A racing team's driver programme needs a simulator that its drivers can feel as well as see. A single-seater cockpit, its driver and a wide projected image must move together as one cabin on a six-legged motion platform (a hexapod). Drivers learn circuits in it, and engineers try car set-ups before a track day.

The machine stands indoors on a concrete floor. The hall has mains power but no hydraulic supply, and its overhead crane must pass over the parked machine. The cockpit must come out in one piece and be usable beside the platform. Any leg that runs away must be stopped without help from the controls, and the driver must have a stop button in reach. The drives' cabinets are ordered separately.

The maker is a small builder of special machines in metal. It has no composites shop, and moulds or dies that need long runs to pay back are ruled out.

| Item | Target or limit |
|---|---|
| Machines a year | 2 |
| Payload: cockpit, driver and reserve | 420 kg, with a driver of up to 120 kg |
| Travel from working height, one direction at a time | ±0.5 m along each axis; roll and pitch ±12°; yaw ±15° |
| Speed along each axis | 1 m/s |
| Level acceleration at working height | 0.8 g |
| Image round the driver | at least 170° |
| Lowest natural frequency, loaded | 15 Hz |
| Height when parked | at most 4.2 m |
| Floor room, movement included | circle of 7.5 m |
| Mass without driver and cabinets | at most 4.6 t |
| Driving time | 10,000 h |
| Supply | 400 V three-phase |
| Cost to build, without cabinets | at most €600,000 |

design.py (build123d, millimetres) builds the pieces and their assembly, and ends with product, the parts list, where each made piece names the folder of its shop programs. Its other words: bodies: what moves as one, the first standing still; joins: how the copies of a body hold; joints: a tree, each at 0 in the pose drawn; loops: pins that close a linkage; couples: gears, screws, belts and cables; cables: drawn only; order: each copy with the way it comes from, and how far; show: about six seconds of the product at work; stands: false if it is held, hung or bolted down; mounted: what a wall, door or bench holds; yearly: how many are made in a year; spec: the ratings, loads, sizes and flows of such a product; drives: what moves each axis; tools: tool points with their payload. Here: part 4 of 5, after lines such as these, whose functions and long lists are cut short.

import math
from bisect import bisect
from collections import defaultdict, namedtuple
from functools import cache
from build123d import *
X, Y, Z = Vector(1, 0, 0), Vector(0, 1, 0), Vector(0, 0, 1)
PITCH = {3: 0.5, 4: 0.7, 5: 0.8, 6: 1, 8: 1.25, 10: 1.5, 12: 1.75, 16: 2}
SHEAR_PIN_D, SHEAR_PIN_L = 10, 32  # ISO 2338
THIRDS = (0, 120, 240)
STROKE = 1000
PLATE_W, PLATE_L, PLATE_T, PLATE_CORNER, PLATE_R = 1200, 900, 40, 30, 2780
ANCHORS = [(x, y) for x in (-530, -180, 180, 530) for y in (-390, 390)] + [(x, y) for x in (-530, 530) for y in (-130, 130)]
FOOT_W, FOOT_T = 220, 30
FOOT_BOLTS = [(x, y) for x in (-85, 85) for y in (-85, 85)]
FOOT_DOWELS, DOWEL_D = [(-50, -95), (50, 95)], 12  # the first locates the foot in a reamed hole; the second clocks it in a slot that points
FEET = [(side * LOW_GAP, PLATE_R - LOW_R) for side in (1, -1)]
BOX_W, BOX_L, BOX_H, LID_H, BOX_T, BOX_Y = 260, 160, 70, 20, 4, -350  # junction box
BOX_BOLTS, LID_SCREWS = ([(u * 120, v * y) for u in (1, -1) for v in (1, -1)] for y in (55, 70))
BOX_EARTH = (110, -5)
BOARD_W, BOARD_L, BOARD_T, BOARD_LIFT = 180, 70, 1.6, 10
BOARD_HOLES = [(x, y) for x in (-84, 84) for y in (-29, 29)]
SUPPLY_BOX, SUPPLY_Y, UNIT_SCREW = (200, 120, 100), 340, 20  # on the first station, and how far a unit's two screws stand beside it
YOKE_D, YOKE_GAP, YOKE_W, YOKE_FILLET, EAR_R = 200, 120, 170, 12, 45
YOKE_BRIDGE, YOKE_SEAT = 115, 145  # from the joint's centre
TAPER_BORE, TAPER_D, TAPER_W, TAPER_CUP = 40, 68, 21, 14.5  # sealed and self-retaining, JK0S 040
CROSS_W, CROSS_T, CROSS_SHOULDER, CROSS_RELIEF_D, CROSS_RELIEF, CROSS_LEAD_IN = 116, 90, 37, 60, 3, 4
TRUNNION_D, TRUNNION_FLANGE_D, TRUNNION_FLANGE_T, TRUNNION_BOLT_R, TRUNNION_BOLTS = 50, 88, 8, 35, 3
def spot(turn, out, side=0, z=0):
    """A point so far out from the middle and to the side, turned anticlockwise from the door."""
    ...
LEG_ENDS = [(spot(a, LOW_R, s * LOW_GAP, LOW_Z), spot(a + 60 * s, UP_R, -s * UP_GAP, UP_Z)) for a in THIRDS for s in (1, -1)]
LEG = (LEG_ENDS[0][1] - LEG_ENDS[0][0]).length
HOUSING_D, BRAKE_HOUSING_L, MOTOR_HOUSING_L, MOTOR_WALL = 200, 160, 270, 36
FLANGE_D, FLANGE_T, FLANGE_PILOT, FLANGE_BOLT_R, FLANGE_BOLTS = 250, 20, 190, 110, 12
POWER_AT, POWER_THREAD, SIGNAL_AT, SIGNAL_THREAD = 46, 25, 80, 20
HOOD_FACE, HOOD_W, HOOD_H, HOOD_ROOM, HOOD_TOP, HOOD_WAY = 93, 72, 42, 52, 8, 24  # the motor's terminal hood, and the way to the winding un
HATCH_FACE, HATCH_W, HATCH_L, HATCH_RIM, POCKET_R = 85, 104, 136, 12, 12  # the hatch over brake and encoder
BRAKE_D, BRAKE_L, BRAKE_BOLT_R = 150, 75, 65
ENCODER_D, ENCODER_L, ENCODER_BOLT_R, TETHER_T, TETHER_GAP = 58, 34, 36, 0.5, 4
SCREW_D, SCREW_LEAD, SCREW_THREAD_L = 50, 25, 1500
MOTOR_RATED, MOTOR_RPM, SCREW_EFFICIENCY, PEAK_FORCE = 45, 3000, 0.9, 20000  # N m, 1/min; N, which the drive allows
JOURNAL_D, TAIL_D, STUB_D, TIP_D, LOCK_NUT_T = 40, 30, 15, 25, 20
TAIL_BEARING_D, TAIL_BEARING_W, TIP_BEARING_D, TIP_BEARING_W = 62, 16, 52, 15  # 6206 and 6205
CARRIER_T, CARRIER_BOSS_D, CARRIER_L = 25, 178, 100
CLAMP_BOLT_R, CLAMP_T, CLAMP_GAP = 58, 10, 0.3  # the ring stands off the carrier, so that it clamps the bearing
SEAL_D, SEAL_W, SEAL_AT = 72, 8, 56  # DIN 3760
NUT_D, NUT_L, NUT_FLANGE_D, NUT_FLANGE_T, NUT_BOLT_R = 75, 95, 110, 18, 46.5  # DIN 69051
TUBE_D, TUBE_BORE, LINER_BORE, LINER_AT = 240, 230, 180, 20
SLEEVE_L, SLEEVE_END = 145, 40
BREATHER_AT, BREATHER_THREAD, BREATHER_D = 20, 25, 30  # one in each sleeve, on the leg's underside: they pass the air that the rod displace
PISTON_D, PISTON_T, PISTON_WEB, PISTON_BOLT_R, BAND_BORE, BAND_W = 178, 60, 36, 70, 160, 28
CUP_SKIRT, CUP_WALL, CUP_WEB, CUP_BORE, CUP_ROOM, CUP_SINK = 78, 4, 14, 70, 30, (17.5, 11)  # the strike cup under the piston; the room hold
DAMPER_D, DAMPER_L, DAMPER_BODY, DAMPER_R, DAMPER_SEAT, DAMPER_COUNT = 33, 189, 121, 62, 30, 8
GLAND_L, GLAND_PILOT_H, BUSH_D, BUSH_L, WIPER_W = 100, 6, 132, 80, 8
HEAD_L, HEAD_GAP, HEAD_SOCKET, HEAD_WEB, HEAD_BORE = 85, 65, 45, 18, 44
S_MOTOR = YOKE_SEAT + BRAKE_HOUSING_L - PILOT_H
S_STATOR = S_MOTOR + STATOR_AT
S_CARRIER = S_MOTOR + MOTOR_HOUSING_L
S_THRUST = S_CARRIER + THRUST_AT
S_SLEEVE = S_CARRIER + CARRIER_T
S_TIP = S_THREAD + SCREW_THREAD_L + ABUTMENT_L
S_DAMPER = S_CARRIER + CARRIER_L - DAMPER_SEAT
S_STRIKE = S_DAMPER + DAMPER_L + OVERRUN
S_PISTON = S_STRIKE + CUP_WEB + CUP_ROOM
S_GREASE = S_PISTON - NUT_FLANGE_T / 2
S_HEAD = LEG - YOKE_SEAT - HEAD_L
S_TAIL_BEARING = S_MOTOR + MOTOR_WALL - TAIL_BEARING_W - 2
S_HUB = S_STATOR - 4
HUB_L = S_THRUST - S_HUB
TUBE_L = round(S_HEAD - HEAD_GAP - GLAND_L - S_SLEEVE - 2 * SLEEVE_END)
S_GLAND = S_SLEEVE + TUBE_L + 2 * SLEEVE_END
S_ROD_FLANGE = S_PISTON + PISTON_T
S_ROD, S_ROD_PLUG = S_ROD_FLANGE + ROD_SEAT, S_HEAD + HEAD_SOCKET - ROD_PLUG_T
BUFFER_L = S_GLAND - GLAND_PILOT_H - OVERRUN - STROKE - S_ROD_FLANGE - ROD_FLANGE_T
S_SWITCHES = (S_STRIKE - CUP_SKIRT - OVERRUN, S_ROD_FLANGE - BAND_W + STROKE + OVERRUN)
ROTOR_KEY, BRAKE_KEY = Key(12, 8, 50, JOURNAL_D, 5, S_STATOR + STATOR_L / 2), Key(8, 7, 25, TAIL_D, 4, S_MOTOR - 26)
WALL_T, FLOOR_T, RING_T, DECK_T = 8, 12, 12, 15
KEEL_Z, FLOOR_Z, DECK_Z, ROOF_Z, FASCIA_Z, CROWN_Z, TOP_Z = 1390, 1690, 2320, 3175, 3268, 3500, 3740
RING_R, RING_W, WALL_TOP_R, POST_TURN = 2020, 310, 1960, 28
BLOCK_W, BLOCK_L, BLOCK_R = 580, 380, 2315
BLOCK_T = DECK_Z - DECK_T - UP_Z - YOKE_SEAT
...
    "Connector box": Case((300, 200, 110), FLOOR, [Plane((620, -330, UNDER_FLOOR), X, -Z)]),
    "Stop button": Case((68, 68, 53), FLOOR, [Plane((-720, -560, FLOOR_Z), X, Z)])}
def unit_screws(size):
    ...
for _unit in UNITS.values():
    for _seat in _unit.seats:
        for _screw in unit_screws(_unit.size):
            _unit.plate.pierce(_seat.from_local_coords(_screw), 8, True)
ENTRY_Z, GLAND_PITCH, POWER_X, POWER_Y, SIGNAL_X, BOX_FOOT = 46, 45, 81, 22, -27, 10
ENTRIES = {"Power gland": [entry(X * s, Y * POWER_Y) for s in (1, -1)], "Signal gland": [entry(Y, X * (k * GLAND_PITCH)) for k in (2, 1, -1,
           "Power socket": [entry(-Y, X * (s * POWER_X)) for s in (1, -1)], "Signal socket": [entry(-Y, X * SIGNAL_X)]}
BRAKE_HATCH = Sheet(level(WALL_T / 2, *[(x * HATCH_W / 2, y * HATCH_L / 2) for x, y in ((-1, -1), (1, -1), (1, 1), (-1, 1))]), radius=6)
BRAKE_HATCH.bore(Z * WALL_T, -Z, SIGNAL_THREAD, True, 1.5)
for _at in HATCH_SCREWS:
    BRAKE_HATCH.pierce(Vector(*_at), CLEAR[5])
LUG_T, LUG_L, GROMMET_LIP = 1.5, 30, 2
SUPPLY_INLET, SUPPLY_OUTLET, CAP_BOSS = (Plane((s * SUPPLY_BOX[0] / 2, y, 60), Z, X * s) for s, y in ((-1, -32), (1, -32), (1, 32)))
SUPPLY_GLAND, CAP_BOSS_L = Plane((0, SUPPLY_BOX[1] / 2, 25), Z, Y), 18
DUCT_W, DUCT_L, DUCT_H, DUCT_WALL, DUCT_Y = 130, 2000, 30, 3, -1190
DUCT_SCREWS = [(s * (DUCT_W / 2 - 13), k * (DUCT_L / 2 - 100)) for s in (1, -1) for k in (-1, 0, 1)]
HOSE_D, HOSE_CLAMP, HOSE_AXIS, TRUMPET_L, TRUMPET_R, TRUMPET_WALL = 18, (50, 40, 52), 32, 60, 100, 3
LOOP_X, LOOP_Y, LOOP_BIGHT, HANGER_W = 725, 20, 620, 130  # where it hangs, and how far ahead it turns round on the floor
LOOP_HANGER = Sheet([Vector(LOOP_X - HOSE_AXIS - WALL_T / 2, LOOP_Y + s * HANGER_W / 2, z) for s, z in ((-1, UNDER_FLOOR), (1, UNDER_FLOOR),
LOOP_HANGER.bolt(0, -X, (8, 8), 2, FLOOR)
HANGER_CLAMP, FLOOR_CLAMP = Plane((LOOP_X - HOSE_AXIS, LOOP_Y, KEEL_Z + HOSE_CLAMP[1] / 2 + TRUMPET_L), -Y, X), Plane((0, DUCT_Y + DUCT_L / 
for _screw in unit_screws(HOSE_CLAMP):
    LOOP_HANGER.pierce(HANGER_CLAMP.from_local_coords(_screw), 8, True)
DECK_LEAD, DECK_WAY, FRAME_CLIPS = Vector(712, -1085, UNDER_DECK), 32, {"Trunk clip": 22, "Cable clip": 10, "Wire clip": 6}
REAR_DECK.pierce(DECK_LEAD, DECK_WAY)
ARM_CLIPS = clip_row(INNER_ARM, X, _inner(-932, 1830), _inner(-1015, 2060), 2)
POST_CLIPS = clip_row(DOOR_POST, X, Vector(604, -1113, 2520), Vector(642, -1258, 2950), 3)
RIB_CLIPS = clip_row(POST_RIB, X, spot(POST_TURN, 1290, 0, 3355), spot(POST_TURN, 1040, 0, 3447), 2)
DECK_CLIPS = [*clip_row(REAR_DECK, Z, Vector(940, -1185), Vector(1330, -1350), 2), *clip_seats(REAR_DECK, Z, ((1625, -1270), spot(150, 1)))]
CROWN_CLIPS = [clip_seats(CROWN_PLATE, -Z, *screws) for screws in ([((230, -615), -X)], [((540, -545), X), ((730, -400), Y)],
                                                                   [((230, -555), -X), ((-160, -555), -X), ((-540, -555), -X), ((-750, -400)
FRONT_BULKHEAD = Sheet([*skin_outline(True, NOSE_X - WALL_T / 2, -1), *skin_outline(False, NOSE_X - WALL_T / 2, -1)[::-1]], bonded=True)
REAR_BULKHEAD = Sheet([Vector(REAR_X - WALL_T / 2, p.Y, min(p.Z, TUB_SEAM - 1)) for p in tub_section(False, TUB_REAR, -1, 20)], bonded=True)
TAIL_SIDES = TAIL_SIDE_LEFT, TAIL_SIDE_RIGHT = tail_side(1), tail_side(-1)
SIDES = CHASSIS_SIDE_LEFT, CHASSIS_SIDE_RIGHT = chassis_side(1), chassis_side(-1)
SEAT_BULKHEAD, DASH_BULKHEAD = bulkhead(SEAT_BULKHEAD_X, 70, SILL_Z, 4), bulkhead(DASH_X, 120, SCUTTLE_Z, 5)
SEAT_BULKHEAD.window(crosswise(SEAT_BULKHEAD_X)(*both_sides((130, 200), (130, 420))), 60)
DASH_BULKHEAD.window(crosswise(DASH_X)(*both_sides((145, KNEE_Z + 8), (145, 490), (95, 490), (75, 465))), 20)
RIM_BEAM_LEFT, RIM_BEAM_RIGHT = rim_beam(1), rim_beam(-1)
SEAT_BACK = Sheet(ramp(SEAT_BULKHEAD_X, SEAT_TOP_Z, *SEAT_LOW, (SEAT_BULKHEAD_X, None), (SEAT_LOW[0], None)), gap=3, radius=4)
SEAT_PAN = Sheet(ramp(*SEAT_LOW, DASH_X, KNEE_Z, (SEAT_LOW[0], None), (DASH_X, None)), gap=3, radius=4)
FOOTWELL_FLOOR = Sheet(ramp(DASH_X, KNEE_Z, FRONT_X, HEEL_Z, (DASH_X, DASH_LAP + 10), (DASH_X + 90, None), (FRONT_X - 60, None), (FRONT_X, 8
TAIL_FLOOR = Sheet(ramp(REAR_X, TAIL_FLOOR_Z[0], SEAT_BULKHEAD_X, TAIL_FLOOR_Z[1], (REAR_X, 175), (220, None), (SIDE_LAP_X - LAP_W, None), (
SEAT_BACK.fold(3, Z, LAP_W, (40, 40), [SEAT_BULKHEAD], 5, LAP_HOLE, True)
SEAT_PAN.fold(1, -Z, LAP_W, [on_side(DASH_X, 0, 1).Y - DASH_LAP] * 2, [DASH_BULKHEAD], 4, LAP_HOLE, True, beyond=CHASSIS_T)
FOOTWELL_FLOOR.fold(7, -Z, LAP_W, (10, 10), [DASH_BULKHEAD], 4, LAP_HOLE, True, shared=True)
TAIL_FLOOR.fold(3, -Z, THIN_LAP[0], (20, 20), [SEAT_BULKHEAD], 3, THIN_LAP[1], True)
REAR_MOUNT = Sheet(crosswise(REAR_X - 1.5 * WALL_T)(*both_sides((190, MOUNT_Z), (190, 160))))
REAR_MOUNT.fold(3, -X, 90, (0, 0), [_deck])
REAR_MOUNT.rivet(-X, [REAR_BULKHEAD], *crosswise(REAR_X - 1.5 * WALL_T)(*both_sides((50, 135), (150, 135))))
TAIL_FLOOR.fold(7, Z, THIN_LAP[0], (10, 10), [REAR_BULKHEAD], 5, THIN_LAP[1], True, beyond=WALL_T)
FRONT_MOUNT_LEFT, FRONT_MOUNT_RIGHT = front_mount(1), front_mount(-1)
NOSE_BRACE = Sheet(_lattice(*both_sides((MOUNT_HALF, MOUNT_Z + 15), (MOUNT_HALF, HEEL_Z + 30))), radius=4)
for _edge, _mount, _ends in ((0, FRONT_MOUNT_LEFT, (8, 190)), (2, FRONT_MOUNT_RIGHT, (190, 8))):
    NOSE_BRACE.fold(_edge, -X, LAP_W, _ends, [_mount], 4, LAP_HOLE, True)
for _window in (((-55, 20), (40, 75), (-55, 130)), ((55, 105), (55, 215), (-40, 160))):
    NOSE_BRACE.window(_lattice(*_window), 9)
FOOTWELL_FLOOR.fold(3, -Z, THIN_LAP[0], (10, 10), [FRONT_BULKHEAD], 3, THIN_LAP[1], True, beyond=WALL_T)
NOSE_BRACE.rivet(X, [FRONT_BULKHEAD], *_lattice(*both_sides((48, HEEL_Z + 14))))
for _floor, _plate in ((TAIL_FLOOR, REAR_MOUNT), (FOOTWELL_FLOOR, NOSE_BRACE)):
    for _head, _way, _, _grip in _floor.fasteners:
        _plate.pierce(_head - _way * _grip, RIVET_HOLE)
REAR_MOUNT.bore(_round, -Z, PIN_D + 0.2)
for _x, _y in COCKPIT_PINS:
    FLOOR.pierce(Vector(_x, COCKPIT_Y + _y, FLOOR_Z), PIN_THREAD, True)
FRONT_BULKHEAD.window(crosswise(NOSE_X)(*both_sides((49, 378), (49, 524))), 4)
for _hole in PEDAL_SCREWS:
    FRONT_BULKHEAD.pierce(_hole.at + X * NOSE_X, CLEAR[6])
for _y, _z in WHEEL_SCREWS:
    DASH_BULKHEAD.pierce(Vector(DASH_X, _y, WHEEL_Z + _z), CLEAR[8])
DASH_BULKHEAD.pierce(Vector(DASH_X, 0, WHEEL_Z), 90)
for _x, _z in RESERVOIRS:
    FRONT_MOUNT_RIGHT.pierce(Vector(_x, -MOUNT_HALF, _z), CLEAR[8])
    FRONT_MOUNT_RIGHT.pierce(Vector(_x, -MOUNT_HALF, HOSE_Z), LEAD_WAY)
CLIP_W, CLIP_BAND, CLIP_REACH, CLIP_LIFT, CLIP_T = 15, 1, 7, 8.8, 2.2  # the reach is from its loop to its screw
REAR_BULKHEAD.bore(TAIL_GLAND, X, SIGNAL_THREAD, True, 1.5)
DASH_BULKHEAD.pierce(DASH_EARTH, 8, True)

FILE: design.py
# ================================================================ The sheet metal pieces
SHEETS = {
    "Rear deck": REAR_DECK, "Front deck": FRONT_DECK, "Cradle floor": FLOOR, "Roof corner": ROOF_CORNER, "Roof chevron": ROOF_CHEVRON,
    "Crown plate": CROWN_PLATE, "Side panel": SIDE_PANEL, "Door panel": DOOR_PANEL, "Shoulder panel": SHOULDER_PANEL, "Cheek panel": CHEEK_PANEL,
    "Corner panel": CORNER_PANEL, "Bay panel": BAY_PANEL, "Floor beam": FLOOR_BEAM, "Corner knee": CORNER_KNEE, "Nose knee": NOSE_KNEE, "Mount beam": MOUNT_BEAM, "Floor rim": FLOOR_RIM,
    "Inner arm": INNER_ARM, "Outer arm": OUTER_ARM, "Arm soffit": ARM_SOFFIT, "Arm gusset": ARM_GUSSET, "Corner hanger": CORNER_HANGER, "Quarter panel": QUARTER_PANEL,
    "Side skirt": SIDE_SKIRT, "Bay skirt": BAY_SKIRT, "Nose skirt": NOSE_SKIRT, "Door post": DOOR_POST, "Door fascia": DOOR_FASCIA,
    "Side fascia": SIDE_FASCIA, "Crown beam": CROWN_BEAM, "Crown rib": CROWN_RIB, "Rear rib": REAR_RIB, "Post rib": POST_RIB, "Corner rib": CORNER_RIB,
    "Roof rib": ROOF_RIB, "Screen batten": SCREEN_BATTEN, "Corner shield": CORNER_SHIELD, "Corner side plate": CORNER_SIDE, "Projector bracket": PROJECTOR_BRACKET,
    "Brake hatch": BRAKE_HATCH, "Front bulkhead": FRONT_BULKHEAD, "Seat bulkhead": SEAT_BULKHEAD, "Dash bulkhead": DASH_BULKHEAD,
    "Rear bulkhead": REAR_BULKHEAD, "Seat back": SEAT_BACK, "Seat pan": SEAT_PAN, "Front mount right": FRONT_MOUNT_RIGHT, "Front mount left": FRONT_MOUNT_LEFT,
    "Rear mount": REAR_MOUNT, "Nose brace": NOSE_BRACE, "Chassis side right": CHASSIS_SIDE_RIGHT, "Chassis side left": CHASSIS_SIDE_LEFT,
    "Footwell floor": FOOTWELL_FLOOR, "Tail floor": TAIL_FLOOR, "Tail side right": TAIL_SIDE_RIGHT, "Tail side left": TAIL_SIDE_LEFT,
    "Rim beam right": RIM_BEAM_RIGHT, "Rim beam left": RIM_BEAM_LEFT, "Loop hanger": LOOP_HANGER,
}


def make_rear_deck():
    return folded(REAR_DECK)


def make_front_deck():
    return folded(FRONT_DECK)


def make_cradle_floor():
    return folded(FLOOR)


def make_roof_corner():
    return folded(ROOF_CORNER)


def make_roof_chevron():
    return folded(ROOF_CHEVRON)


def make_crown_plate():
    return folded(CROWN_PLATE)


def make_side_panel_right():
    return folded(SIDE_PANEL)


def make_side_panel_left():
    return mirror(folded(SIDE_PANEL), Plane.XY)


def make_door_panel_right():
    return folded(DOOR_PANEL)


def make_door_panel_left():
    return mirror(folded(DOOR_PANEL), Plane.XY)


def make_shoulder_panel_right():
    return folded(SHOULDER_PANEL)


def make_shoulder_panel_left():
    return mirror(folded(SHOULDER_PANEL), Plane.XY)


def make_cheek_panel_right():
    return folded(CHEEK_PANEL)


def make_cheek_panel_left():
    return mirror(folded(CHEEK_PANEL), Plane.XY)


def make_corner_panel():
    return folded(CORNER_PANEL)


def make_bay_panel():
    return folded(BAY_PANEL)


def make_floor_beam():
    return folded(FLOOR_BEAM)


def make_corner_knee():
    return folded(CORNER_KNEE)


def make_nose_knee():
    return folded(NOSE_KNEE)


def make_mount_beam_right():
    return folded(MOUNT_BEAM)


def make_mount_beam_left():
    return mirror(folded(MOUNT_BEAM), Plane.XY)


def make_floor_rim():
    return folded(FLOOR_RIM)


def make_inner_arm_right():
    return folded(INNER_ARM)


def make_inner_arm_left():
    return mirror(folded(INNER_ARM), Plane.XY)


def make_outer_arm_right():
    return folded(OUTER_ARM)


def make_outer_arm_left():
    return mirror(folded(OUTER_ARM), Plane.XY)


def make_arm_soffit_right():
    return folded(ARM_SOFFIT)


def make_arm_soffit_left():
    return mirror(folded(ARM_SOFFIT), Plane.XY)


def make_arm_gusset_right():
    return folded(ARM_GUSSET)


def make_arm_gusset_left():
    return mirror(folded(ARM_GUSSET), Plane.XY)


def make_corner_hanger_right():
    return folded(CORNER_HANGER)


def make_corner_hanger_left():
    return mirror(folded(CORNER_HANGER), Plane.XY)


def make_quarter_panel_right():
    return folded(QUARTER_PANEL)


def make_quarter_panel_left():
    return mirror(folded(QUARTER_PANEL), Plane.XY)


def make_side_skirt_right():
    return folded(SIDE_SKIRT)


def make_side_skirt_left():
    return mirror(folded(SIDE_SKIRT), Plane.XY)


def make_bay_skirt():
    return folded(BAY_SKIRT)


def make_nose_skirt():
    return folded(NOSE_SKIRT)


def make_door_post_right():
    return folded(DOOR_POST)


def make_door_post_left():
    return mirror(folded(DOOR_POST), Plane.XY)


def make_door_fascia_right():
    return folded(DOOR_FASCIA)


def make_door_fascia_left():
    return mirror(folded(DOOR_FASCIA), Plane.XY)


def make_side_fascia_right():
    return folded(SIDE_FASCIA)


def make_side_fascia_left():
    return mirror(folded(SIDE_FASCIA), Plane.XY)


def make_crown_beam():
    return folded(CROWN_BEAM)


def make_crown_rib():
    return folded(CROWN_RIB)


def make_rear_rib_right():
    return folded(REAR_RIB)


def make_rear_rib_left():
    return mirror(folded(REAR_RIB), Plane.XY)


def make_post_rib_right():
    return folded(POST_RIB)


def make_post_rib_left():
    return mirror(folded(POST_RIB), Plane.XY)


def make_corner_rib_right():
    return folded(CORNER_RIB)


def make_corner_rib_left():
    return mirror(folded(CORNER_RIB), Plane.XY)


def make_roof_rib_right():
    return folded(ROOF_RIB)


def make_roof_rib_left():
    return mirror(folded(ROOF_RIB), Plane.XY)


def make_screen_batten():
    return folded(SCREEN_BATTEN)


def make_corner_shield():
    return folded(CORNER_SHIELD)


def make_corner_side_plate():
    return folded(CORNER_SIDE)


def make_projector_bracket():
    return folded(PROJECTOR_BRACKET)


def make_loop_hanger():
    return folded(LOOP_HANGER)


def make_brake_hatch():
    return folded(BRAKE_HATCH)


def make_front_bulkhead():
    return folded(FRONT_BULKHEAD)


def make_seat_bulkhead():
    return folded(SEAT_BULKHEAD)


def make_dash_bulkhead():
    return folded(DASH_BULKHEAD)


def make_rear_bulkhead():
    return folded(REAR_BULKHEAD)


def make_seat_back():
    return folded(SEAT_BACK)


def make_seat_pan():
    return folded(SEAT_PAN)


def make_front_mount_right():
    return folded(FRONT_MOUNT_RIGHT)


def make_front_mount_left():
    return folded(FRONT_MOUNT_LEFT)


def make_rear_mount():
    return folded(REAR_MOUNT)


def make_nose_brace():
    return folded(NOSE_BRACE)


def make_chassis_side_right():
    return folded(CHASSIS_SIDE_RIGHT)


def make_chassis_side_left():
    return folded(CHASSIS_SIDE_LEFT)


def make_footwell_floor():
    return folded(FOOTWELL_FLOOR)


def make_tail_side_right():
    return folded(TAIL_SIDE_RIGHT)


def make_tail_side_left():
    return folded(TAIL_SIDE_LEFT)


def make_rim_beam_right():
    return folded(RIM_BEAM_RIGHT)


def make_rim_beam_left():
    return folded(RIM_BEAM_LEFT)


def make_tail_floor():
    return folded(TAIL_FLOOR)


# ================================================================ Where each copy sits, what it moves with, and when it goes in
PLACES, BODIES = defaultdict(list), defaultdict(list, base=[])
JOINS, JOINTS, LOOPS, COUPLES, DRIVES, ORDER, WIRING, CABLES, MOUNTED, SCREWS = [], [], [], [], [], [], [], [], [], {}


def place(piece, at, body):
    """One more copy of the piece; gives its name."""
    PLACES[piece].append(at.location if isinstance(at, Plane) else at)
    BODIES[body].append(f"{piece}-{len(PLACES[piece])}")
    return BODIES[body][-1]


def put(steps, names, way=None, travel=0, further=None):
    """One step of the assembly: these come in from that way; further is the move that leads on from there into the open."""
    how = {"path": [way * travel, further]} if further else {"from": way, "travel": travel} if way else {}
    steps.append({"put": [names] if isinstance(names, str) else names, **how})
    return names


def group(steps, name, inner, *way_in):
    steps.append({"group": name, "steps": inner})
    put(steps, "@" + name, *way_in)


def thread(male, d, pitch, low, high):
    return {"male": male, "d": d, "pitch": pitch, "from": [0, 0, low], "to": [0, 0, high]}


def screw(steps, d, length, places, body, further=None):
    """Cap screws of class 8.8 that go in side by side. The whole machine shakes, so each is set in medium thread locker; on aluminium, M8 is drawn to 18 N m and M10 to 36."""
    SCREWS[f"Screw M{d}x{length}"] = {"bought": f"ISO4762 M{d}x{length}", "finish": "zinc steel"}
    return put(steps, [place(f"Screw M{d}x{length}", at, body) for at in places], Plane(places[0]).z_dir, length + 5, further)


FLANGE_BOLT = {8: (13, 8.1, 18, 1.2), 10: (15, 9.2, 22.3, 1.5), 12: (16, 11.5, 26.6, 1.8)}  # DIN 6921: across flats, head height, flange and its rim


def flange_bolt(steps, d, length, places, body, further=None):
    """Where a cap screw's head would sink into soft plate or into a slot: all that carries the frame. In thread locker, M8 is drawn to 20 N m, M10 to 40 and M12 to 70.
    That gives 13, 21 and 31 kN, and about 100 MPa under the flange: half of what 5052-H32 bears."""
    name = f"Flange bolt M{d}x{length}"
    SCREWS[name] = {"bought": f"hex flange bolt M{d} x {length}, class 8.8, zinc plated, DIN 6921", "material": "steel, class 8.8", "finish": "zinc steel",
                    "grams": round(0.006 * d * d * (length + 2.5 * d)), "threads": [thread(True, d, PITCH[d], -length, 0)]}
    return put(steps, [place(name, at, body) for at in places], Plane(places[0]).z_dir, length + 5, further)


def make_flange_bolt(d, length):
    flats, high, wide, rim = FLANGE_BOLT[d]
    with BuildPart() as bolt:
        add(turned([(d / 2, -length), (d / 2, 0), (wide / 2, 0), (wide / 2, rim), (flats / 2 - 0.5, 2 * rim)]))
        with BuildSketch():
            RegularPolygon(flats / 2, 6, major_radius=False)
        extrude(amount=high)
    return bolt.part


def nut(steps, d, places, body):
    SCREWS[f"Nut M{d}"] = {"bought": f"ISO7040 M{d}", "finish": "zinc steel"}
    return put(steps, [place(f"Nut M{d}", at, body) for at in places], Plane(places[0]).z_dir, 25)


def make_nut(d):
    """ISO 7040."""
    flats, hexagon, collar, high = {8: (13, 6.8, 12.2, 9.2), 10: (16, 8.4, 15, 11.4)}[d]
    with BuildPart() as piece:
        with BuildSketch():
            RegularPolygon(flats / 2, 6, major_radius=False)
        extrude(amount=hexagon)
        Cylinder(collar / 2, high, align=ON_FLOOR)
        Cylinder(d / 2, high, align=ON_FLOOR, mode=Mode.SUBTRACT)
    return piece.part


def over(frame, pattern, t):
    """Seats for the heads of the screws that go into these holes through a plate so thick."""
    return [frame * Plane(hole.at - hole.way * t, z_dir=-hole.way).location for hole in pattern]


def heads(frame, points, z, down=False):
    return [frame * Pos(x, y, z) * Rot(180 * down, 0, 0) for x, y in points]


def make_screw(d, length):
    """ISO 4762."""
    head, key = {3: (5.5, 2.5), 4: (7, 3), 5: (8.5, 4), 6: (10, 5), 8: (13, 6), 10: (16, 8), 12: (18, 10), 16: (24, 14)}[d]
    with BuildPart() as piece:
        Cylinder(head / 2, d, align=ON_FLOOR)
        add(rod(d, (0, 0, 0), -Z, length))
        with BuildSketch(Plane.XY.offset(d)):
            RegularPolygon(key / 2, 6, major_radius=False)
        extrude(amount=-0.55 * d, mode=Mode.SUBTRACT)
    return piece.part


OVER = Rot(0, 180, 0)


def fit_cross(frame, body, x_body, y_body):
    """The steps for a cross block with its four bearings."""
    steps = []
    block = put(steps, place("Cross block", frame, body))
    for way, other in ((X, x_body), (-X, x_body), (Y, y_body), (-Y, y_body)):
        at = frame * Plane(way * CROSS_SHOULDER, Z, way).location
        cup, _ = put(steps, [place("Joint bearing cup", at, body), place("Joint bearing cone", at, other)], Plane(at).z_dir, 30)
        JOINS.append([cup, block, "press"])
    return steps


def fit_trunnions(steps, yoke, body):
    for ear in EARS:
        at = yoke * ear.location
        put(steps, place("Joint shim", at * Pos(0, 0, CROSS_SHOULDER + TAPER_W), body), Plane(at).z_dir, 50)
        put(steps, place("Trunnion", at, body), Plane(at).z_dir, 50)
        screw(steps, 8, 25, heads(at, TRUNNION_SCREWS, YOKE_W / 2 + TRUNNION_FLANGE_T), body)

def build_leg(n, plane):
    """The steps for leg n on the bench."""
    frame, up, side, top = plane.location, plane.z_dir, plane.x_dir, plane.y_dir
    case, ram, shaft, low, high = (f"{part} {n}" for part in ("cylinder", "rod", "screw", "lower cross", "upper cross"))

    def fit(steps, piece, s, body, way=None, travel=0, join=None, turn=Rot()):
        name = put(steps, place(piece, frame * Pos(0, 0, s) * turn, body), way, travel)
        if join:
            JOINS.append([name, *join])
        return name

    def fit_pair(steps, pieces, s, bodies, way, travel, turn=Rot()):
        return put(steps, [place(piece, frame * Pos(0, 0, s) * turn, body) for piece, body in zip(pieces, bodies)], way, travel)

    def under(r):
        return Pos(0, -r, 0) * Rot(90, 0, 0)

    rod_steps = []  # one weldment; 20 kN put 13 MPa in its seams
    bar = fit(rod_steps, "Piston rod", S_ROD, ram)
    fit(rod_steps, "Rod plug", S_ROD_PLUG, ram, up, 40, (bar, "weld"))
    fit(rod_steps, "Rod flange", S_ROD_FLANGE, ram, -up, 40, (bar, "weld"))

    carrier_steps = []
    carrier = fit(carrier_steps, "Bearing carrier", S_CARRIER, case)
    fit(carrier_steps, "Shaft seal", S_CARRIER + SEAL_AT, case, -up, 80, (carrier, "press"))
    fit_pair(carrier_steps, ("Thrust bearing outer", "Thrust bearing inner"), S_THRUST, (case, shaft), -up, 65)
    fit(carrier_steps, "Clamp ring", S_THRUST - CLAMP_REACH, case, -up, 30)
    screw(carrier_steps, 8, 25, heads(frame, CLAMP_SCREWS, S_THRUST - CLAMP_REACH - CLAMP_T, True), case)
    put(carrier_steps, [place("Shock absorber", at, case) for at in heads(frame, DAMPERS, S_DAMPER)], up, 50)
    put(carrier_steps, [place("Absorber nut", at, case) for at in heads(frame, DAMPERS, S_CARRIER + CARRIER_L)], up, DAMPER_L)

    rotor_steps = []
    hub = fit(rotor_steps, "Rotor hub", S_HUB, shaft)
    rotor = fit(rotor_steps, "Rotor", S_STATOR, shaft, -up, HUB_L, (hub, "glue"))

    motor_steps = []
    housing = fit(motor_steps, "Motor housing", S_MOTOR, case)
    stator = fit(motor_steps, "Stator", S_STATOR, case, up, 240, (housing, "glue"))  # epoxy, cured at 120 C: the housing grips it at any working heat

    tube_steps = []
    barrel = fit(tube_steps, "Leg tube", S_SLEEVE + SLEEVE_END, case)
    sleeve = fit(tube_steps, "Tube sleeve", S_SLEEVE, case, -up, 120, (barrel, "glue"))
    fit(tube_steps, "Guide tube", S_SLEEVE + LINER_AT, case, up, TUBE_L + 40, (sleeve, "glue"))
    fit(tube_steps, "Tube sleeve", S_GLAND, case, up, 120, (barrel, "glue"), OVER)
    put(tube_steps, [place("Breather", frame * Pos(0, 0, s) * under(FLANGE_D / 2), case) for s in (S_SLEEVE + BREATHER_AT, S_GLAND - BREATHER_AT)], -top, 20)
    put(tube_steps, [place("End switch", frame * Pos(0, 0, s) * under(TUBE_D / 2), case) for s in S_SWITCHES], -top, 40)
    fit(tube_steps, "Grease plug", S_GREASE, case, side, 20, turn=Rot(0, 0, 90) * under(TUBE_D / 2))

    gland_steps = []
    gland = fit(gland_steps, "Gland", S_GLAND, case)
    fit(gland_steps, "Guide bush", S_GLAND - GLAND_PILOT_H, case, -up, 90, (gland, "glue"))
    fit(gland_steps, "Rod wiper", S_GLAND + GLAND_L - WIPER_W, case, up, 15, (gland, "press"))
    fit(gland_steps, "Buffer", S_GLAND - GLAND_PILOT_H - BUFFER_L, case, -up, 15, (gland, "glue"))

    tip_steps = []
    tip_ring = fit(tip_steps, "Tip ring", S_TIP, shaft)
    tip_bearing = fit(tip_steps, "Tip bearing", S_TIP, shaft, -up, 25, (tip_ring, "glue"))

    steps = []
    spindle, nut = put(steps, [place("Ball screw", frame, shaft), place("Ball nut", frame * Pos(0, 0, S_PISTON), ram)])
    fit(steps, "Piston", S_PISTON, ram, up, S_TIP - S_PISTON + 50)
    screw(steps, 10, 35, heads(frame, NUT_SCREWS, S_PISTON - NUT_FLANGE_T, True), ram)
    fit(steps, "Guide band", S_ROD_FLANGE - BAND_W - 0.1, ram, up, S_TIP - S_PISTON + 50)
    group(steps, f"tip {n}", tip_steps, up, 40)
    fit(steps, "Tip circlip", S_TIP + TIP_BEARING_W + 0.05, shaft, up, 30, (spindle, "snap"))
    group(steps, f"rod {n}", rod_steps, up, S_TIP - S_ROD + 80)
    fit(steps, "Strike cup", S_STRIKE, ram, -up, S_PISTON)
    screw(steps, 10, 110, heads(frame, PISTON_SCREWS, S_STRIKE + CUP_SINK[1], True), ram)  # with these out, the rod comes off the screw and its tip bearing
    group(steps, f"carrier {n}", carrier_steps, -up, 620)
    fit(steps, "Rotor key", ROTOR_KEY.at, shaft, side, 130)
    group(steps, f"rotor {n}", rotor_steps, -up, 400)
    fit(steps, "Lock nut", S_HUB - LOCK_NUT_T, shaft, -up, 180)
    tail_outer, tail_inner = fit_pair(steps, ("Tail bearing outer", "Tail bearing inner"), S_TAIL_BEARING, (case, shaft), -up, 150)
    JOINS.extend([[tip_bearing, spindle, "press"], [tail_inner, spindle, "press"]])
    JOINS.append([tail_outer, housing, "press"])  # a push fit in H7, so that it floats as the housing warms
    group(steps, f"motor {n}", motor_steps, -up, 400)
    group(steps, f"tube {n}", tube_steps, up, S_HEAD - S_SLEEVE + 40)
    screw(steps, 10, 65, heads(frame, FLANGE_SCREWS, S_CARRIER - FLANGE_T, True), case)
    fit(steps, "Brake key", BRAKE_KEY.at, shaft, side, 130)
    fit_pair(steps, ("Brake body", "Brake disc"), S_MOTOR, (case, shaft), -up, 120, Rot(180, 0, 0))
    screw(steps, 8, 90, heads(frame, BRAKE_SCREWS, S_MOTOR - BRAKE_L, True), case)
    _, encoder_hub = fit_pair(steps, ("Encoder body", "Encoder hub"), S_MOTOR - BRAKE_L, (case, shaft), -up, 40, OVER)
    JOINS.append([encoder_hub, spindle, "clamp"])
    screw(steps, 4, 8, heads(frame, ENCODER_SCREWS, S_MOTOR - BRAKE_L - TETHER_T, True), case)
    fit(steps, "Brake housing", YOKE_SEAT, case, -up, BRAKE_HOUSING_L)
    low_yoke, high_yoke = frame * Rot(0, 0, 90), frame * Pos(0, 0, LEG) * OVER * Rot(0, 0, 90)
    put(steps, place("Yoke", low_yoke, case), -up, 20)
    screw(steps, 10, 210, heads(low_yoke, YOKE_BOLTS, YOKE_BRIDGE, True), case)
    # Each receptacle is screwed into its cover first. Then the leads' crimped contacts are clicked into it, and the cover goes on straight, on flange sealant
    for kind, cover, lies, seat, height, screws in (("Power", "Terminal hood", Pos(), frame * Pos(0, 0, S_MOTOR) * HOOD_SEAT.location, HOOD_H, HOOD_SCREWS),
                                                    ("Signal", "Brake hatch", BRAKE_HATCH.plane.location, frame * Pos(0, 0, YOKE_SEAT) * HATCH_SEAT.location, WALL_T, HATCH_SCREWS)):
        cover_steps = []
        name = put(cover_steps, place(cover, seat * lies, case))
        put(cover_steps, place(f"{kind} socket", seat * Pos(0, 0, height), case), -top, 20)
        group(steps, name, cover_steps, -top, 40)
        screw(steps, 5, height + 8, heads(seat, screws, height), case)
        put(WIRING, place(f"{kind} plug", seat * Pos(0, 0, height + 10), case), -top, 20)
    group(steps, f"gland {n}", gland_steps, up, BUFFER_L + 240)
    screw(steps, 10, 120, heads(frame, FLANGE_SCREWS, S_GLAND + GLAND_L), case)
    fit(steps, "Rod head", S_HEAD, ram, up, 80)
    flange_bolt(steps, 12, 40, heads(frame, ROD_PLUG_BOLTS, S_HEAD + HEAD_SOCKET + HEAD_WEB), ram)
    put(steps, place("Yoke", high_yoke, ram), up, 20)
    screw(steps, 10, 50, heads(high_yoke, YOKE_BOLTS, YOKE_BRIDGE, True), ram)
    for at, yoke, body, far, near, way in ((frame, low_yoke, low, "base", case, -up), (frame * Pos(0, 0, LEG), high_yoke, high, "platform", ram, up)):
        group(steps, body, fit_cross(at, body, far, near), way, 110)
        fit_trunnions(steps, yoke, near)

    foot, head = LEG_ENDS[n - 1]
    # The strokes bound the passive joints, which have no stops: lower pitch 30 to 65 degrees over the floor, lower swing 21 each way,
    # upper pitch 20 to 75 degrees under the deck, upper swing 27 each way. They are listed without ranges
    JOINTS.extend([
        {"name": f"lower pitch {n}", "type": "hinge", "on": "base", "moves": low, "at": foot, "axis": side},
        {"name": f"lower swing {n}", "type": "hinge", "on": low, "moves": case, "at": foot, "axis": top},
        {"name": f"leg {n}", "type": "turn-slide", "on": case, "moves": ram, "at": foot + up * S_GLAND, "axis": up, "range": [0, STROKE]},
        {"name": f"rotor {n}", "type": "hinge", "on": case, "moves": shaft, "at": foot + up * S_THRUST, "axis": up},
        {"name": f"upper swing {n}", "type": "hinge", "on": ram, "moves": high, "at": head, "axis": top}])
    if n == 1:
        JOINTS.append({"name": "upper pitch 1", "type": "hinge", "on": high, "moves": "platform", "at": head, "axis": side})
    else:
        LOOPS.extend({"between": [high, "platform"], "at": head + side * (s * (CROSS_SHOULDER + TAPER_W / 2)), "axis": side} for s in (1, -1))  # the two trunnions
    # The nut also turns with the rod's twist, 0.07 mm a degree, which the controller corrects; the couple leaves that out
    COUPLES.append({"follows": f"rotor {n}", "drive": f"leg {n}.slide", "ratio": -360 / SCREW_LEAD, "between": [spindle, nut], "unit": True})
    # Rated 10.2 kN. Weight and payload ask 5.8 kN at mid-stroke, 6.9 kN parked and 10.1 kN at the worst stroke ends; 1 g sideways asks 18.4 kN.
    # Of the drive's 120 N m, 88 give the peak force and the rest speeds up rotor and screw. The brake holds 25 kN, and 28 kN with the screw's friction.
    # The winding loses 130 W holding and about 310 W over a lap, which the finned housing and the leg shed at some 9 W/K; parked, the brake holds.
    rated = round(2000 * math.pi * MOTOR_RATED * SCREW_EFFICIENCY / SCREW_LEAD)
    DRIVES.append({"joint": f"leg {n}.slide", "by": [stator, rotor], "rated": rated, "peak": PEAK_FORCE, "speed": MOTOR_RPM * SCREW_LEAD / 60, "brake": True})
    return steps


def build_base():
    """The three stations with their legs, which lie on trestles until the frame is on."""
    for k, turn in enumerate(THIRDS):
        station = Rot(0, 0, turn) * Pos(0, -PLATE_R, 0)
        plate = put(ORDER, place("Floor plate", station, "base"), Z, 50)
        MOUNTED.extend([plate, *put(ORDER, [place("Anchor", at, "base") for at in heads(station, ANCHORS, PLATE_T)], Z, 50)])
        for j, (x, y) in enumerate(FEET):
            n, pad = 2 * k + j + 1, station * Pos(x, y, PLATE_T)
            dowels = put(ORDER, [place("Foot dowel", at, "base") for at in heads(pad, FOOT_DOWELS, -20)], Z, 30)
            JOINS.extend([dowel, plate, "press"] for dowel in dowels)
            put(ORDER, place("Joint foot", pad * Pos(0, 0, FOOT_T) * OVER if j else pad, "base"), Z, 40)
            screw(ORDER, 16, 60, heads(pad, FOOT_BOLTS, FOOT_T), "base")
            plane = LEG_PLANES[n - 1]
            yoke = Plane(plane.origin, plane.x_dir, -Z).location
            put(ORDER, place("Yoke", yoke, "base"), Z, 30)
            screw(ORDER, 10, 50, heads(yoke, YOKE_BOLTS, YOKE_BRIDGE, True), "base")
            group(ORDER, f"leg {n}", build_leg(n, plane), plane.z_dir, 200)
            fit_trunnions(ORDER, yoke, "base")
        wire_station(k, station)


SUPPLY = Pos(0, SUPPLY_Y - PLATE_R, PLATE_T)


def build_supply():
    put(ORDER, place("Supply box", SUPPLY, "base"), Z, 60)
    screw(ORDER, 8, 20, heads(SUPPLY, unit_screws(SUPPLY_BOX), UNIT_FOOT), "base")
    put(ORDER, place("Hose gland", SUPPLY * SUPPLY_GLAND.location, "base"), Y, 20)
    put(ORDER, place("Socket cap", SUPPLY * CAP_BOSS.offset(CAP_BOSS_L - 15).location, "base"), X, 20)
    for kind, seat in (("Loop", SUPPLY_INLET), ("Cockpit", SUPPLY_OUTLET)):
        put(ORDER, place(f"{kind} socket", SUPPLY * seat.location, "base"), seat.z_dir, 20)
        put(WIRING, place(f"{kind} plug", SUPPLY * seat.offset(10).location, "base"), seat.z_dir, 20)
    for piece, at, screws in (("Floor duct", Pos(0, DUCT_Y, 0), DUCT_SCREWS), ("Hose clamp", FLOOR_CLAMP.location, unit_screws(HOSE_CLAMP))):
        MOUNTED.extend([put(ORDER, place(piece, at, "base"), Z, 50), *put(ORDER, [place("Floor screw", head, "base") for head in heads(at, screws, UNIT_FOOT)], Z, 70)])


def cable(d, finish, *points):
    """points: (body, frame, place, way or None)."""
    CABLES.append({"d": d, "finish": finish, "through": [[body, Plane(frame).from_local_coords(at), *([Plane(frame).from_local_coords(way) - frame.position] if way else [])] for body, frame, at, way in points]})


def run(body, frame, *points, start=None, end=None):
    return [(body, frame, at, start if k == 0 else end if k == len(points) - 1 else None) for k, at in enumerate(points)]


def earth(steps, seat, length, body, *points):
    """A lug under a screw of its own, on a masked patch of bare metal, and its lead, which runs on through these points."""
    put(steps, place("Earth lug", seat, body), Plane(seat).z_dir, 100)
    screw(steps, 8, length, [seat * Pos(0, 0, LUG_T)], body)
    cable(5, "green rubber", (body, seat, (-LUG_L, 0, 4), -X), *points)


def wire_station(k, station):
    box = station * Pos(0, BOX_Y, PLATE_T)
    put(ORDER, place("Box tray", box, "base"), Z, 100)
    screw(ORDER, 6, 20, heads(box, BOX_BOLTS, BOX_FOOT), "base", Z * BOX_H)
    inside = 10 - BOX_L / 2  # the sockets' backs
    earth(ORDER, box * Pos(*BOX_EARTH, BOX_T) * Rot(0, 0, 90), 20, "base", *run("base", box, (96, -44, 28), (POWER_X, inside, ENTRY_Z), end=-Y))
    cable(4, "green rubber", *run("base", box, (BOX_EARTH[0], BOX_EARTH[1] - LUG_L, BOX_T + 4), (114, -36, 50), (100, -20, BOX_H + LID_H - BOX_T)))  # the lid's earth strap
    put(ORDER, [place("Board standoff", at, "base") for at in heads(box, BOARD_HOLES, BOX_T)], Z, 100)
    put(ORDER, place("Brake board", box * Pos(0, 0, BOX_T + BOARD_LIFT), "base"), Z, 100)
    screw(ORDER, 3, 6, heads(box, BOARD_HOLES, BOX_T + BOARD_LIFT + BOARD_T), "base")
    for name, seats in ENTRIES.items():
        for at in (box * seat.location for seat in seats):
            put(ORDER, place(name, at, "base"), Plane(at).z_dir, 20)
            if "socket" in name:  # with the plug of the cabinet's lead
                put(WIRING, place(name.replace("socket", "plug"), at * Pos(0, 0, 10), "base"), Plane(at).z_dir, 20)
    put(ORDER, place("Box lid", box * Pos(0, 0, BOX_H + LID_H) * OVER, "base"), Z, 60)
    screw(ORDER, 6, 30, heads(box, LID_SCREWS, BOX_H + LID_H), "base")
    for j, s in enumerate((1, -1)):
        case, leg = f"cylinder {2 * k + j + 1}", LEG_PLANES[2 * k + j].location

        def floor(*points):
            return run("base", box, *[(s * x, y, z) for x, y, z in points])

        def loop(row, *rest):
            """Out of that gland and round the outside of the joint's foot."""
            x, y = GLAND_PITCH * (3 - row), 150 + 28 * row
            return [("base", box, (s * x, BOX_L / 2 + reach, ENTRY_Z), Y) for reach in (-10, 28)] + floor((x + 45, y, 36), (260, y + 5, 14), (420 - 25 * row, y + 70, 12), *rest)

        headers = BOX_T + BOARD_LIFT + BOARD_T + 8
        power, signal = Vector(0, -HOOD_FACE - HOOD_H, S_MOTOR + POWER_AT), Vector(0, -HATCH_FACE - WALL_T, YOKE_SEAT + SIGNAL_AT)
        cable(16, "black rubber", ("base", box, (s * POWER_X, inside, ENTRY_Z), Y), *[("base", box, (s * (BOX_W / 2 + reach), POWER_Y, ENTRY_Z), X * s) for reach in (-8, 28)],
              *floor((280, 60, 14), (450, 210, 12), (590, 430, 14), (660, 640, 70)), (case, leg, power - Y * (10 + PLUG_L), Y))
        cable(10, "black rubber", ("base", box, (20 * s - 15, 28, headers), Z), *loop(1, (480, 420, 14), (500, 580, 60)), (case, leg, signal - Y * (10 + PLUG_L), Y))
        for x in (-71, -21, 55):
            cable(6, "black rubber", ("base", box, (SIGNAL_X, inside, ENTRY_Z), Y), ("base", box, (x, -29, headers), -Z))
        # The encoder's two pairs leave the signal cable at its gland, and pass the board by
        cable(4, "grey rubber", *run("base", box, (2 * s * GLAND_PITCH, -inside, ENTRY_Z + 3), (SIGNAL_X + s * 35 + 15, 0, ENTRY_Z + 18), (SIGNAL_X + s * 2, inside, ENTRY_Z + 5), start=-Y, end=-Y))
        # A lead runs up the underside of the tube to the lower end switch, and on from there to the upper
        low, high = [(0, -TUBE_D / 2 - 12, at) for at in S_SWITCHES]
        cable(6, "black rubber", ("base", box, (50 + 5 * s, 20 + 8 * s, headers), Z), *loop(2, (410, 450, 14), (470, 700, 24), (640, 800, 150)), *run(case, leg, (0, -175, S_SLEEVE + 60), (0, -160, S_SWITCHES[0] - 20), low))
        cable(6, "black rubber", *run(case, leg, low, (0, -128, S_SWITCHES[0] + 120), (0, -128, S_SWITCHES[1] - 120), high))
        # Inside the leg, each with a loop that lets its cover be lifted: winding, thermistor, the stator's earth, encoder and brake
        for d, finish, start, points in ((8, "black rubber", power, [(0, 8, 0), (15, 20, -8), (0, 28, -18), (-16, 33, -2), (-3, 42, 5), (-3, 57, 5)]),
                                         (3, "white rubber", power, [(0, 8, 5), (-14, 18, 16), (14, 28, 18), (7, 42, 6), (7, 57, 6)]),
                                         (5, "green rubber", power, [(0, 8, -4), (-14, 16, -14), (10, 30, -12), (4, 42, -1), (4, 57, -1)]),
                                         (5, "black rubber", signal, [(0, 8, 0), (-20, 24, -20), (-38, 45, -50), (-10, 45, -50), (0, 64, -24)]),
                                         (4, "red rubber", signal, [(0, 8, 0), (20, 24, -20), (40, 45, -50), (34, 52, -25), (20, 45, -1)])):
            cable(d, finish, *run(case, leg, *[start + point for point in points]))


def hand_name(name, hand):
    sheet = SHEETS[name]
    handed = sheet.folds and any(h < 0 for _, h in sheet.copies)
    return name + (" right" if hand > 0 else " left") * bool(handed)


def hang(steps, name, way, travel=60, body="platform", frame=Pos()):
    """Puts each copy of a sheet in from that way, which turns with the copy. Gives their names."""
    return [put(steps, place(hand_name(name, hand), frame * SHEETS[name].at(turn, hand).location, body), Plane(frame).from_local_coords(copied(way, turn, hand)) - frame.position, travel) for turn, hand in SHEETS[name].copies]


# Screws that are handed in sideways, under a lip or a plate: (sheet, head up, down or to a side): from where
HANDED_IN = {("Floor beam", -1): Y * 60, ("Inner arm", -1): X * 40, ("Side skirt", -1): SIDE_IN * 600, ("Bay skirt", -1): Y * 300,
             ("Side panel", 1): SIDE_IN * 500 + Z * 100, ("Bay panel", 1): Y * 200, ("Shoulder panel", -1): spot(30, -900), ("Door panel", -1): spot(26, -900), ("Door post", -1): spot(10, -600),
             ("Screen batten", 1): Y * 400, ("Screen batten", -1): Y * 400, ("Corner rib", 1): Y * 100, ("Arm soffit", "+X"): X * 100, ("Arm soffit", "-X"): X * -100}
# M8 screws are 20 long, but for these: (sheet, head up, down or level): length
SCREW_LENGTHS = {("Arm soffit", 0): 16, **{(name, way): length for way in (1, -1) for length, names in
                                           ((22, ("Corner hanger", "Nose skirt")), (18, ("Floor beam", "Screen batten", "Door fascia", "Side fascia"))) for name in names}}


def fasten(steps, *names, body="platform", frame=Pos(), overhead=(False, True)):
    """The M8 bolts and the rivets of these sheets, a flange at a time."""
    for name in names:
        sheet, rows = SHEETS[name], defaultdict(list)
        for point, way, d, grip in sheet.fasteners:
            if d == 8 and (way == -Z) in overhead:
                rows[round(grip), tuple(way)].append(point)
        for (grip, way), points in rows.items():
            further = HANDED_IN.get((name, round(way[2]) or ("+X" if way[0] > 0 else "-X")))
            for copy in sheet.copies:
                places = [frame * Plane(copied(point, *copy), z_dir=copied(Vector(way), *copy)).location for point in points]
                if grip:
                    SCREWS[f"Rivet 8x{grip}"] = {"bought": f"RIVET 8x{grip}", "finish": "grey steel"}
                    put(steps, [place(f"Rivet 8x{grip}", at, body) for at in places], Plane(places[0]).z_dir, grip + 6)
                else:
                    flange_bolt(steps, 8, SCREW_LENGTHS.get((name, round(way[2])), 20), places, body, further and copied(further, *copy))


def from_middle(point):
    """The way from that point to the middle of the frame, which is reached through the door."""
    return Z * (DECK_Z + 200) - point


def fit_strut(steps, name, indoors=False):
    strut = STRUTS[name]
    for copy in strut.copies:
        ends, inner = [[copied(v, *copy) for v in end] for end in posts(strut)], []
        pin, way, side, *_ = ends[0]
        bar = put(inner, place(name, Plane(pin + way * EYE_L, side, way), "platform"))
        for (pin, way, side, foot, axis), (*_, plates) in zip(ends, strut.ends):
            put(steps, place("Strut post", Plane(foot, side, axis), "platform"), axis, 5)
            flange_bolt(steps, 10, 30, [Plane(foot - axis * plates[0].t, side, -axis).location], "platform", from_middle(foot) if indoors and axis == Z else None)
            JOINS.append([put(inner, place("Strut eye", Plane(pin, side, way), "platform"), -way, EYE_SPIGOT + 10), bar, "glue"])
        group(steps, bar, inner, (ends[0][2] + ends[1][2]).normalized(), 200 if indoors else 40)
        for pin, way, side, *_ in ends:
            flange_bolt(steps, 10, 35, [Plane(pin + side * (EYE_T / 2), way, side).location], "platform")

def build_frame():
    """The frame is built aside from the floor upward. It then hangs in the crane, while one leg after the other is led into its fork and pinned."""
    steps, body = [], "platform"

    def mount(name, way, travel=60):
        names = hang(steps, name, way, travel)
        fasten(steps, name)
        return names

    def clip(name, seats, hand=1, indoors=False):
        for seat in (Plane(*(copied(v, 0, hand) for v in (seat.origin, seat.x_dir, seat.z_dir))) for seat in seats):
            further = from_middle(seat.origin) if indoors else None
            put(steps, place(name, seat.location * Pos(-FRAME_CLIPS[name] / 2 - CLIP_BAND - CLIP_REACH, 0, 0), body), seat.z_dir, 30, further)
            screw(steps, 6, 10, [seat.offset(CLIP_T).location], body, further)

    right, left = hang(steps, "Cradle floor", Z)
    keels = hang(steps, "Mount beam", -Z)
    fasten(steps, "Mount beam", overhead=[True])
    for keel, s, leads in zip(keels, (1, -1), (BEAM_LEADS, BEAM_LEADS[:2])):
        grommets = [place("Lead grommet", Plane((s * (MOUNT_BEAM_X - WALL_T / 2), y, LEAD_Z), Z, X * s), body) for y in leads]
        JOINS.extend([name, keel, "snap"] for name in put(steps, grommets, X * s, 20))
    hang(steps, "Floor beam", -Y, 120)
    fasten(steps, "Floor beam", overhead=[True])
    knees = [*hang(steps, "Corner knee", CORNER_OUT, 150), *hang(steps, "Nose knee", Y, 300)]
    fasten(steps, "Mount beam", "Floor beam", overhead=[False])
    for seat in MOUNT_BLOCKS:
        put(steps, place("Mount block", seat, body), -Z, 300)
        flange_bolt(steps, 10, 25, over(seat.location, MOUNT_BLOCK_SCREWS, WALL_T), body, -Y * 500 if seat.origin.Y > 0 else None)
    mount("Floor rim", -Z)
    fit_strut(steps, "Floor strut")
    put(steps, [place("Cockpit pin", Pos(x, COCKPIT_Y + y, FLOOR_Z), body) for x, y in COCKPIT_PINS], Z, 20)
    for (x, y), half in ((FLOOR_LEADS[0], left), (FLOOR_LEADS[1], right), ((-FLOOR_LEADS[1][0], FLOOR_LEADS[1][1]), left)):
        JOINS.append([put(steps, place("Floor grommet", Pos(x, y, UNDER_FLOOR), body), Z, 25), half, "snap"])
    earth(steps, Pos(*FLOOR_EARTH, UNDER_FLOOR) * Rot(180, 0, 0), 12, body, *run(body, Pos(), (690, -150, UNDER_FLOOR - 25), (655, -200, UNDER_FLOOR - 60), end=-Y))
    mount("Loop hanger", -Z, 320)
    put(steps, place("Hose clamp", HANGER_CLAMP, body), -Z, 150)
    flange_bolt(steps, 8, 18, heads(HANGER_CLAMP.location, unit_screws(HOSE_CLAMP), UNIT_FOOT), body, -Z * 150)
    cradle = {"Arm gusset": Z, "Corner hanger": -CORNER_OUT, "Quarter panel": Z, "Inner arm": -Y, "Outer arm": -Y, "Side skirt": Z, "Bay skirt": Z, "Nose skirt": Z}
    for name, way in cradle.items():
        hang(steps, name, way)
        if name == "Inner arm":
            clip("Trunk clip", ARM_CLIPS)
            clip("Wire clip", ARM_CLIPS, -1)
    for turn, knee in zip((60, -60, 180), knees):
        block = Rot(0, 0, turn) * Pos(0, -BLOCK_R, BLOCK_Z)
        JOINS.extend([pin, knee, "press"] for pin in put(steps, [place("Shear pin", at, body) for at in heads(block, BLOCK_KNEE_PINS, -SHEAR_PIN_L / 2)], Z, 20))
        put(steps, place("Corner block", block, body), Z, 40)
    for deck, copy in zip(hang(steps, "Rear deck", Z), BOTH):
        JOINS.append([put(steps, place("Deck grommet", Pos(copied(DECK_LEAD, *copy)), body), Z, 25), deck, "snap"])
    hang(steps, "Front deck", Z)
    fasten(steps, *cradle)
    mount("Arm soffit", -Z)
    for hand in (1, -1):
        clip("Wire clip", DECK_CLIPS, hand)
    for start, out, way in ([copied(v, *copy) for v in rail] for rail in RAILS for copy in BOTH):
        rail = put(steps, place("Waist rail", Plane(start, out, way), body), out, 40)
        screw(steps, 6, 16, [Plane(start + way * z - out * RAIL_SEAT, way, out).location for z in RAIL_SCREWS], body, out * STRUT_D)
        JOINS.append([put(steps, place("Rail pad", Plane(start, out, way), body), -way, 40), rail, "glue"])
    for block in PLACES["Corner block"]:
        flange_bolt(steps, 12, 35, heads(block, BLOCK_BOLTS, BLOCK_T + DECK_T), body)
        flange_bolt(steps, 10, 120, heads(block, BLOCK_KNEE_BOLTS, BLOCK_T + DECK_T), body)
    hang(steps, "Corner side plate", X)
    hang(steps, "Corner shield", -Y)
    for block in PLACES["Corner block"]:
        for way in (Y, X, -X):
            screw(steps, 8, 20, [block * Plane(h.at - way * WALL_T, Z, -way).location for h in BLOCK_EDGE_HOLES if h.way == way], body)
        screw(steps, 8, 20, [block * Plane((0, -BLOCK_L / 2 - WALL_T, z - BLOCK_Z), Z, -Y).location for z in SHIELD_SCREWS], body)
    yokes = [Plane(up, plane.x_dir, Z).location for plane, (_, up) in zip(LEG_PLANES, LEG_ENDS)]
    for yoke in yokes:
        put(steps, place("Yoke", yoke, body), -Z, 30)
        screw(steps, 10, 50, heads(yoke, YOKE_BOLTS, YOKE_BRIDGE, True), body)

    walls = {"Side panel": Z, "Shoulder panel": SIDE_IN, "Cheek panel": -Y, "Corner panel": (Z - CORNER_OUT * 1.4).normalized(), "Door panel": Y, "Bay panel": Y}
    for name, way in walls.items():
        hang(steps, name, way, 700 if name in ("Corner panel", "Bay panel") else 60)
    fasten(steps, *walls, overhead=[False])
    for name, unit in UNITS.items():
        for seat in unit.seats:
            further = seat.y_dir * 400 if name == "Speaker" else None
            put(steps, place(name, seat, body), seat.z_dir, 30, further)
            screw(steps, 8, 20, heads(seat.location, unit_screws(unit.size), UNIT_FOOT), body, further)
    hang(steps, "Door post", Z)
    fasten(steps, "Door post", overhead=[False])
    clip("Trunk clip", POST_CLIPS)
    hang(steps, "Roof corner", Z)
    hang(steps, "Roof chevron", Z)
    fasten(steps, *walls, "Door post", overhead=[True])
    battens = mount("Screen batten", Y, 800)
    for k, seam in ((1, 180), (0, SCREEN_SEAMS[1]), (2, SCREEN_SEAMS[2])):
        turn, inward, inner = SCREEN_SEAMS[k], spot(SCREEN_SEAMS[k] + SCREEN_TURN / 2, -1), []
        at = Rot(0, 0, turn) * Pos(SCREEN_GAP, -SCREEN_R, SCREEN_LOW)
        segment = put(inner, place("Screen", at, body))
        rims = put(inner, [place("Screen rim", at * Pos(0, 0, z), body) for z in SCREEN_RIM_ZS], inward, 320)
        group(steps, segment, inner, spot(seam, -1), 60, inward * 850)
        JOINS.extend([segment, other, "glue"] for other in (*rims, *battens[k:k + 2]))
        for seat in SCREEN_RIM_SEATS:
            screw(steps, 6, 40, [at * Pos(0, 0, z) * seat for z in SCREEN_RIM_ZS], body, inward * 850)
    for name in ("Corner strut", "Door strut"):
        fit_strut(steps, name)
    mount("Door fascia", Z)
    mount("Side fascia", Z)
    hang(steps, "Roof rib", Z)
    hang(steps, "Crown plate", Z)
    fasten(steps, "Roof rib")
    fit_strut(steps, "Crown strut", indoors=True)
    for name in ("Crown beam", "Crown rib", "Post rib", "Rear rib", "Corner rib"):
        mount(name, Z)
    clip("Trunk clip", RIB_CLIPS)
    for seats in CROWN_CLIPS:
        clip("Cable clip", seats, indoors=True)
    for frame in PROJECTOR_PLACES:
        further = from_middle(frame.position)
        put(steps, place("Projector bracket", frame * PROJECTOR_BRACKET.plane.location, body), -Z, 60, further)
        flange_bolt(steps, 8, 16, heads(frame, PAN_SCREWS, -STIRRUP_T, True), body, further)
        seat = frame * PROJECTOR_SEAT.location
        put(steps, place("Projector", seat, body), -Z, 160, further)
        for side in (PROJECTOR_HOLES[:2], PROJECTOR_HOLES[2:]):
            flange_bolt(steps, 8, 16, over(seat, side, STIRRUP_T), body)

    group(ORDER, "frame", steps, Z, 200)
    for yoke in yokes:
        fit_trunnions(ORDER, yoke, body)
    ORDER.extend(WIRING)


def wire_frame():
    """From the connector box under the cradle floor."""
    def free(*points, **ends):
        return run("platform", Pos(), *points, **ends)

    def keel(k, *hands):
        """Leftward through a grommet in the right mount beam, 1, and the left, -1."""
        return [(hand * MOUNT_BEAM_X + reach, BEAM_LEADS[k], z) for hand in hands for reach in (60, 15, -15, -60)]

    def held(clip, seats, aside=(0, 0), hand=1):
        """Through these clips, so far off their middle."""
        lift = FRAME_CLIPS[clip] / 2 + CLIP_BAND
        return [("platform", Pos(), copied(seat.from_local_coords((aside[1] - lift - CLIP_REACH, y, aside[0] + lift)), 0, hand), copied(seat.y_dir, 0, hand)) for seat in seats for y in (-CLIP_W, CLIP_W)]

    def climb(clip, aside, hand=1):
        """Through the floor, up the arm and through the deck."""
        floor, deck = ([("platform", Pos(), copied(way + (*aside, h), 0, hand), Z) for h in (-8, 22)] for way in (Vector(*FLOOR_LEADS[1], UNDER_FLOOR), DECK_LEAD))
        return [*floor, *held(clip, ARM_CLIPS, aside, hand), *deck]

    z, mouth, lying = LEAD_Z, HOSE_CLAMP[1] / 2 + TRUMPET_L, HOSE_D / 2 + 1
    # The hose is 3.6 m long between its clamps, which the legs' stroke ends take 2.8 m apart at most. Parked, its bight lies on the floor, and it peels off as the platform rises
    bight = [(LOOP_X / 2 + x, LOOP_BIGHT + y, lying) for x, y in circle(LOOP_X / 2, range(0, 181, 45))]
    hose = [*[("platform", HANGER_CLAMP.location, (0, y, HOSE_AXIS), Y) for y in (-HOSE_CLAMP[1] / 2, mouth)], *run("base", Pos(), (LOOP_X, LOOP_Y, 300), (LOOP_X, LOOP_Y + 300, lying), start=-Z, end=Y),
            *run("base", Pos(), *bight, (0, 220, lying), start=Y, end=-Y), *[("base", FLOOR_CLAMP.location, (0, y, HOSE_AXIS), -Y) for y in (mouth, -HOSE_CLAMP[1] / 2)]]
    cable(HOSE_D, "black rubber", *free((LOOP_X, -200, z), (LOOP_X, -100, z), start=Y, end=Y), *hose, *[("base", Pos(), (0, DUCT_Y + s * DUCT_L / 2, DUCT_WALL + lying), -Y) for s in (1, -1)],
          *[("base", SUPPLY, SUPPLY_GLAND.origin + Y * y, -Y) for y in (50, -17)])
    cable(6, "black rubber", *free((515, -200, z), (470, -80, z), *keel(2, 1), (125, -15, z + 5), (120, -10, z + 20)))
    cable(6, "black rubber", *free((515, -460, z), (440, -570, z), *keel(0, 1, -1), (-660, -600, z), (*FLOOR_LEADS[0], UNDER_FLOOR - 10), (*FLOOR_LEADS[0], FLOOR_Z + 10), (-720, -595, FLOOR_Z + 35)))
    under_floor = ([(725, -460, z), (690, -600, z - 10), (600, -650, z)], [(585, -460, z), (525, -580, z - 10), *keel(1, 1, -1), (-500, -655, z)])
    for s, start, rise in zip((1, -1), under_floor, (climb("Trunk clip", (8, 0)), climb("Wire clip", (0, 0), -1))):
        cable(6, "black rubber", *free(*start, start=-Y), *rise, *free((s * 790, -1110, DECK_Z + 60)), *held("Wire clip", DECK_CLIPS[:2], hand=s), *free((s * 1500, -1385, DECK_Z + 5)),
              *held("Wire clip", DECK_CLIPS[2:], hand=s), *free((s * 1733, -1099, DECK_Z + 60)))
    for frame, aside, clips, (x, y) in zip(PROJECTOR_PLACES, circle(5.8, (180, 60, 300)), CROWN_CLIPS, ((365, -690), (440, -680), (375, -650))):
        seat = frame * PROJECTOR_SEAT.location
        cable(10, "black rubber", *free((655, -460, z), (620 + aside[0], -600 + aside[1], z - 20), start=-Y), *climb("Trunk clip", aside), *held("Trunk clip", POST_CLIPS, aside),
              *free(spot(POST_TURN, 1425 - aside[1], 18 + aside[0], ON_RING + 30)), *held("Trunk clip", RIB_CLIPS, aside), *free((x, y, CROWN_Z - 22)), *held("Cable clip", clips),
              *run("platform", seat, (0, -PROJECTOR_L / 2 - 50, -30), (0, -PROJECTOR_L / 2, -30), start=Y, end=Y))
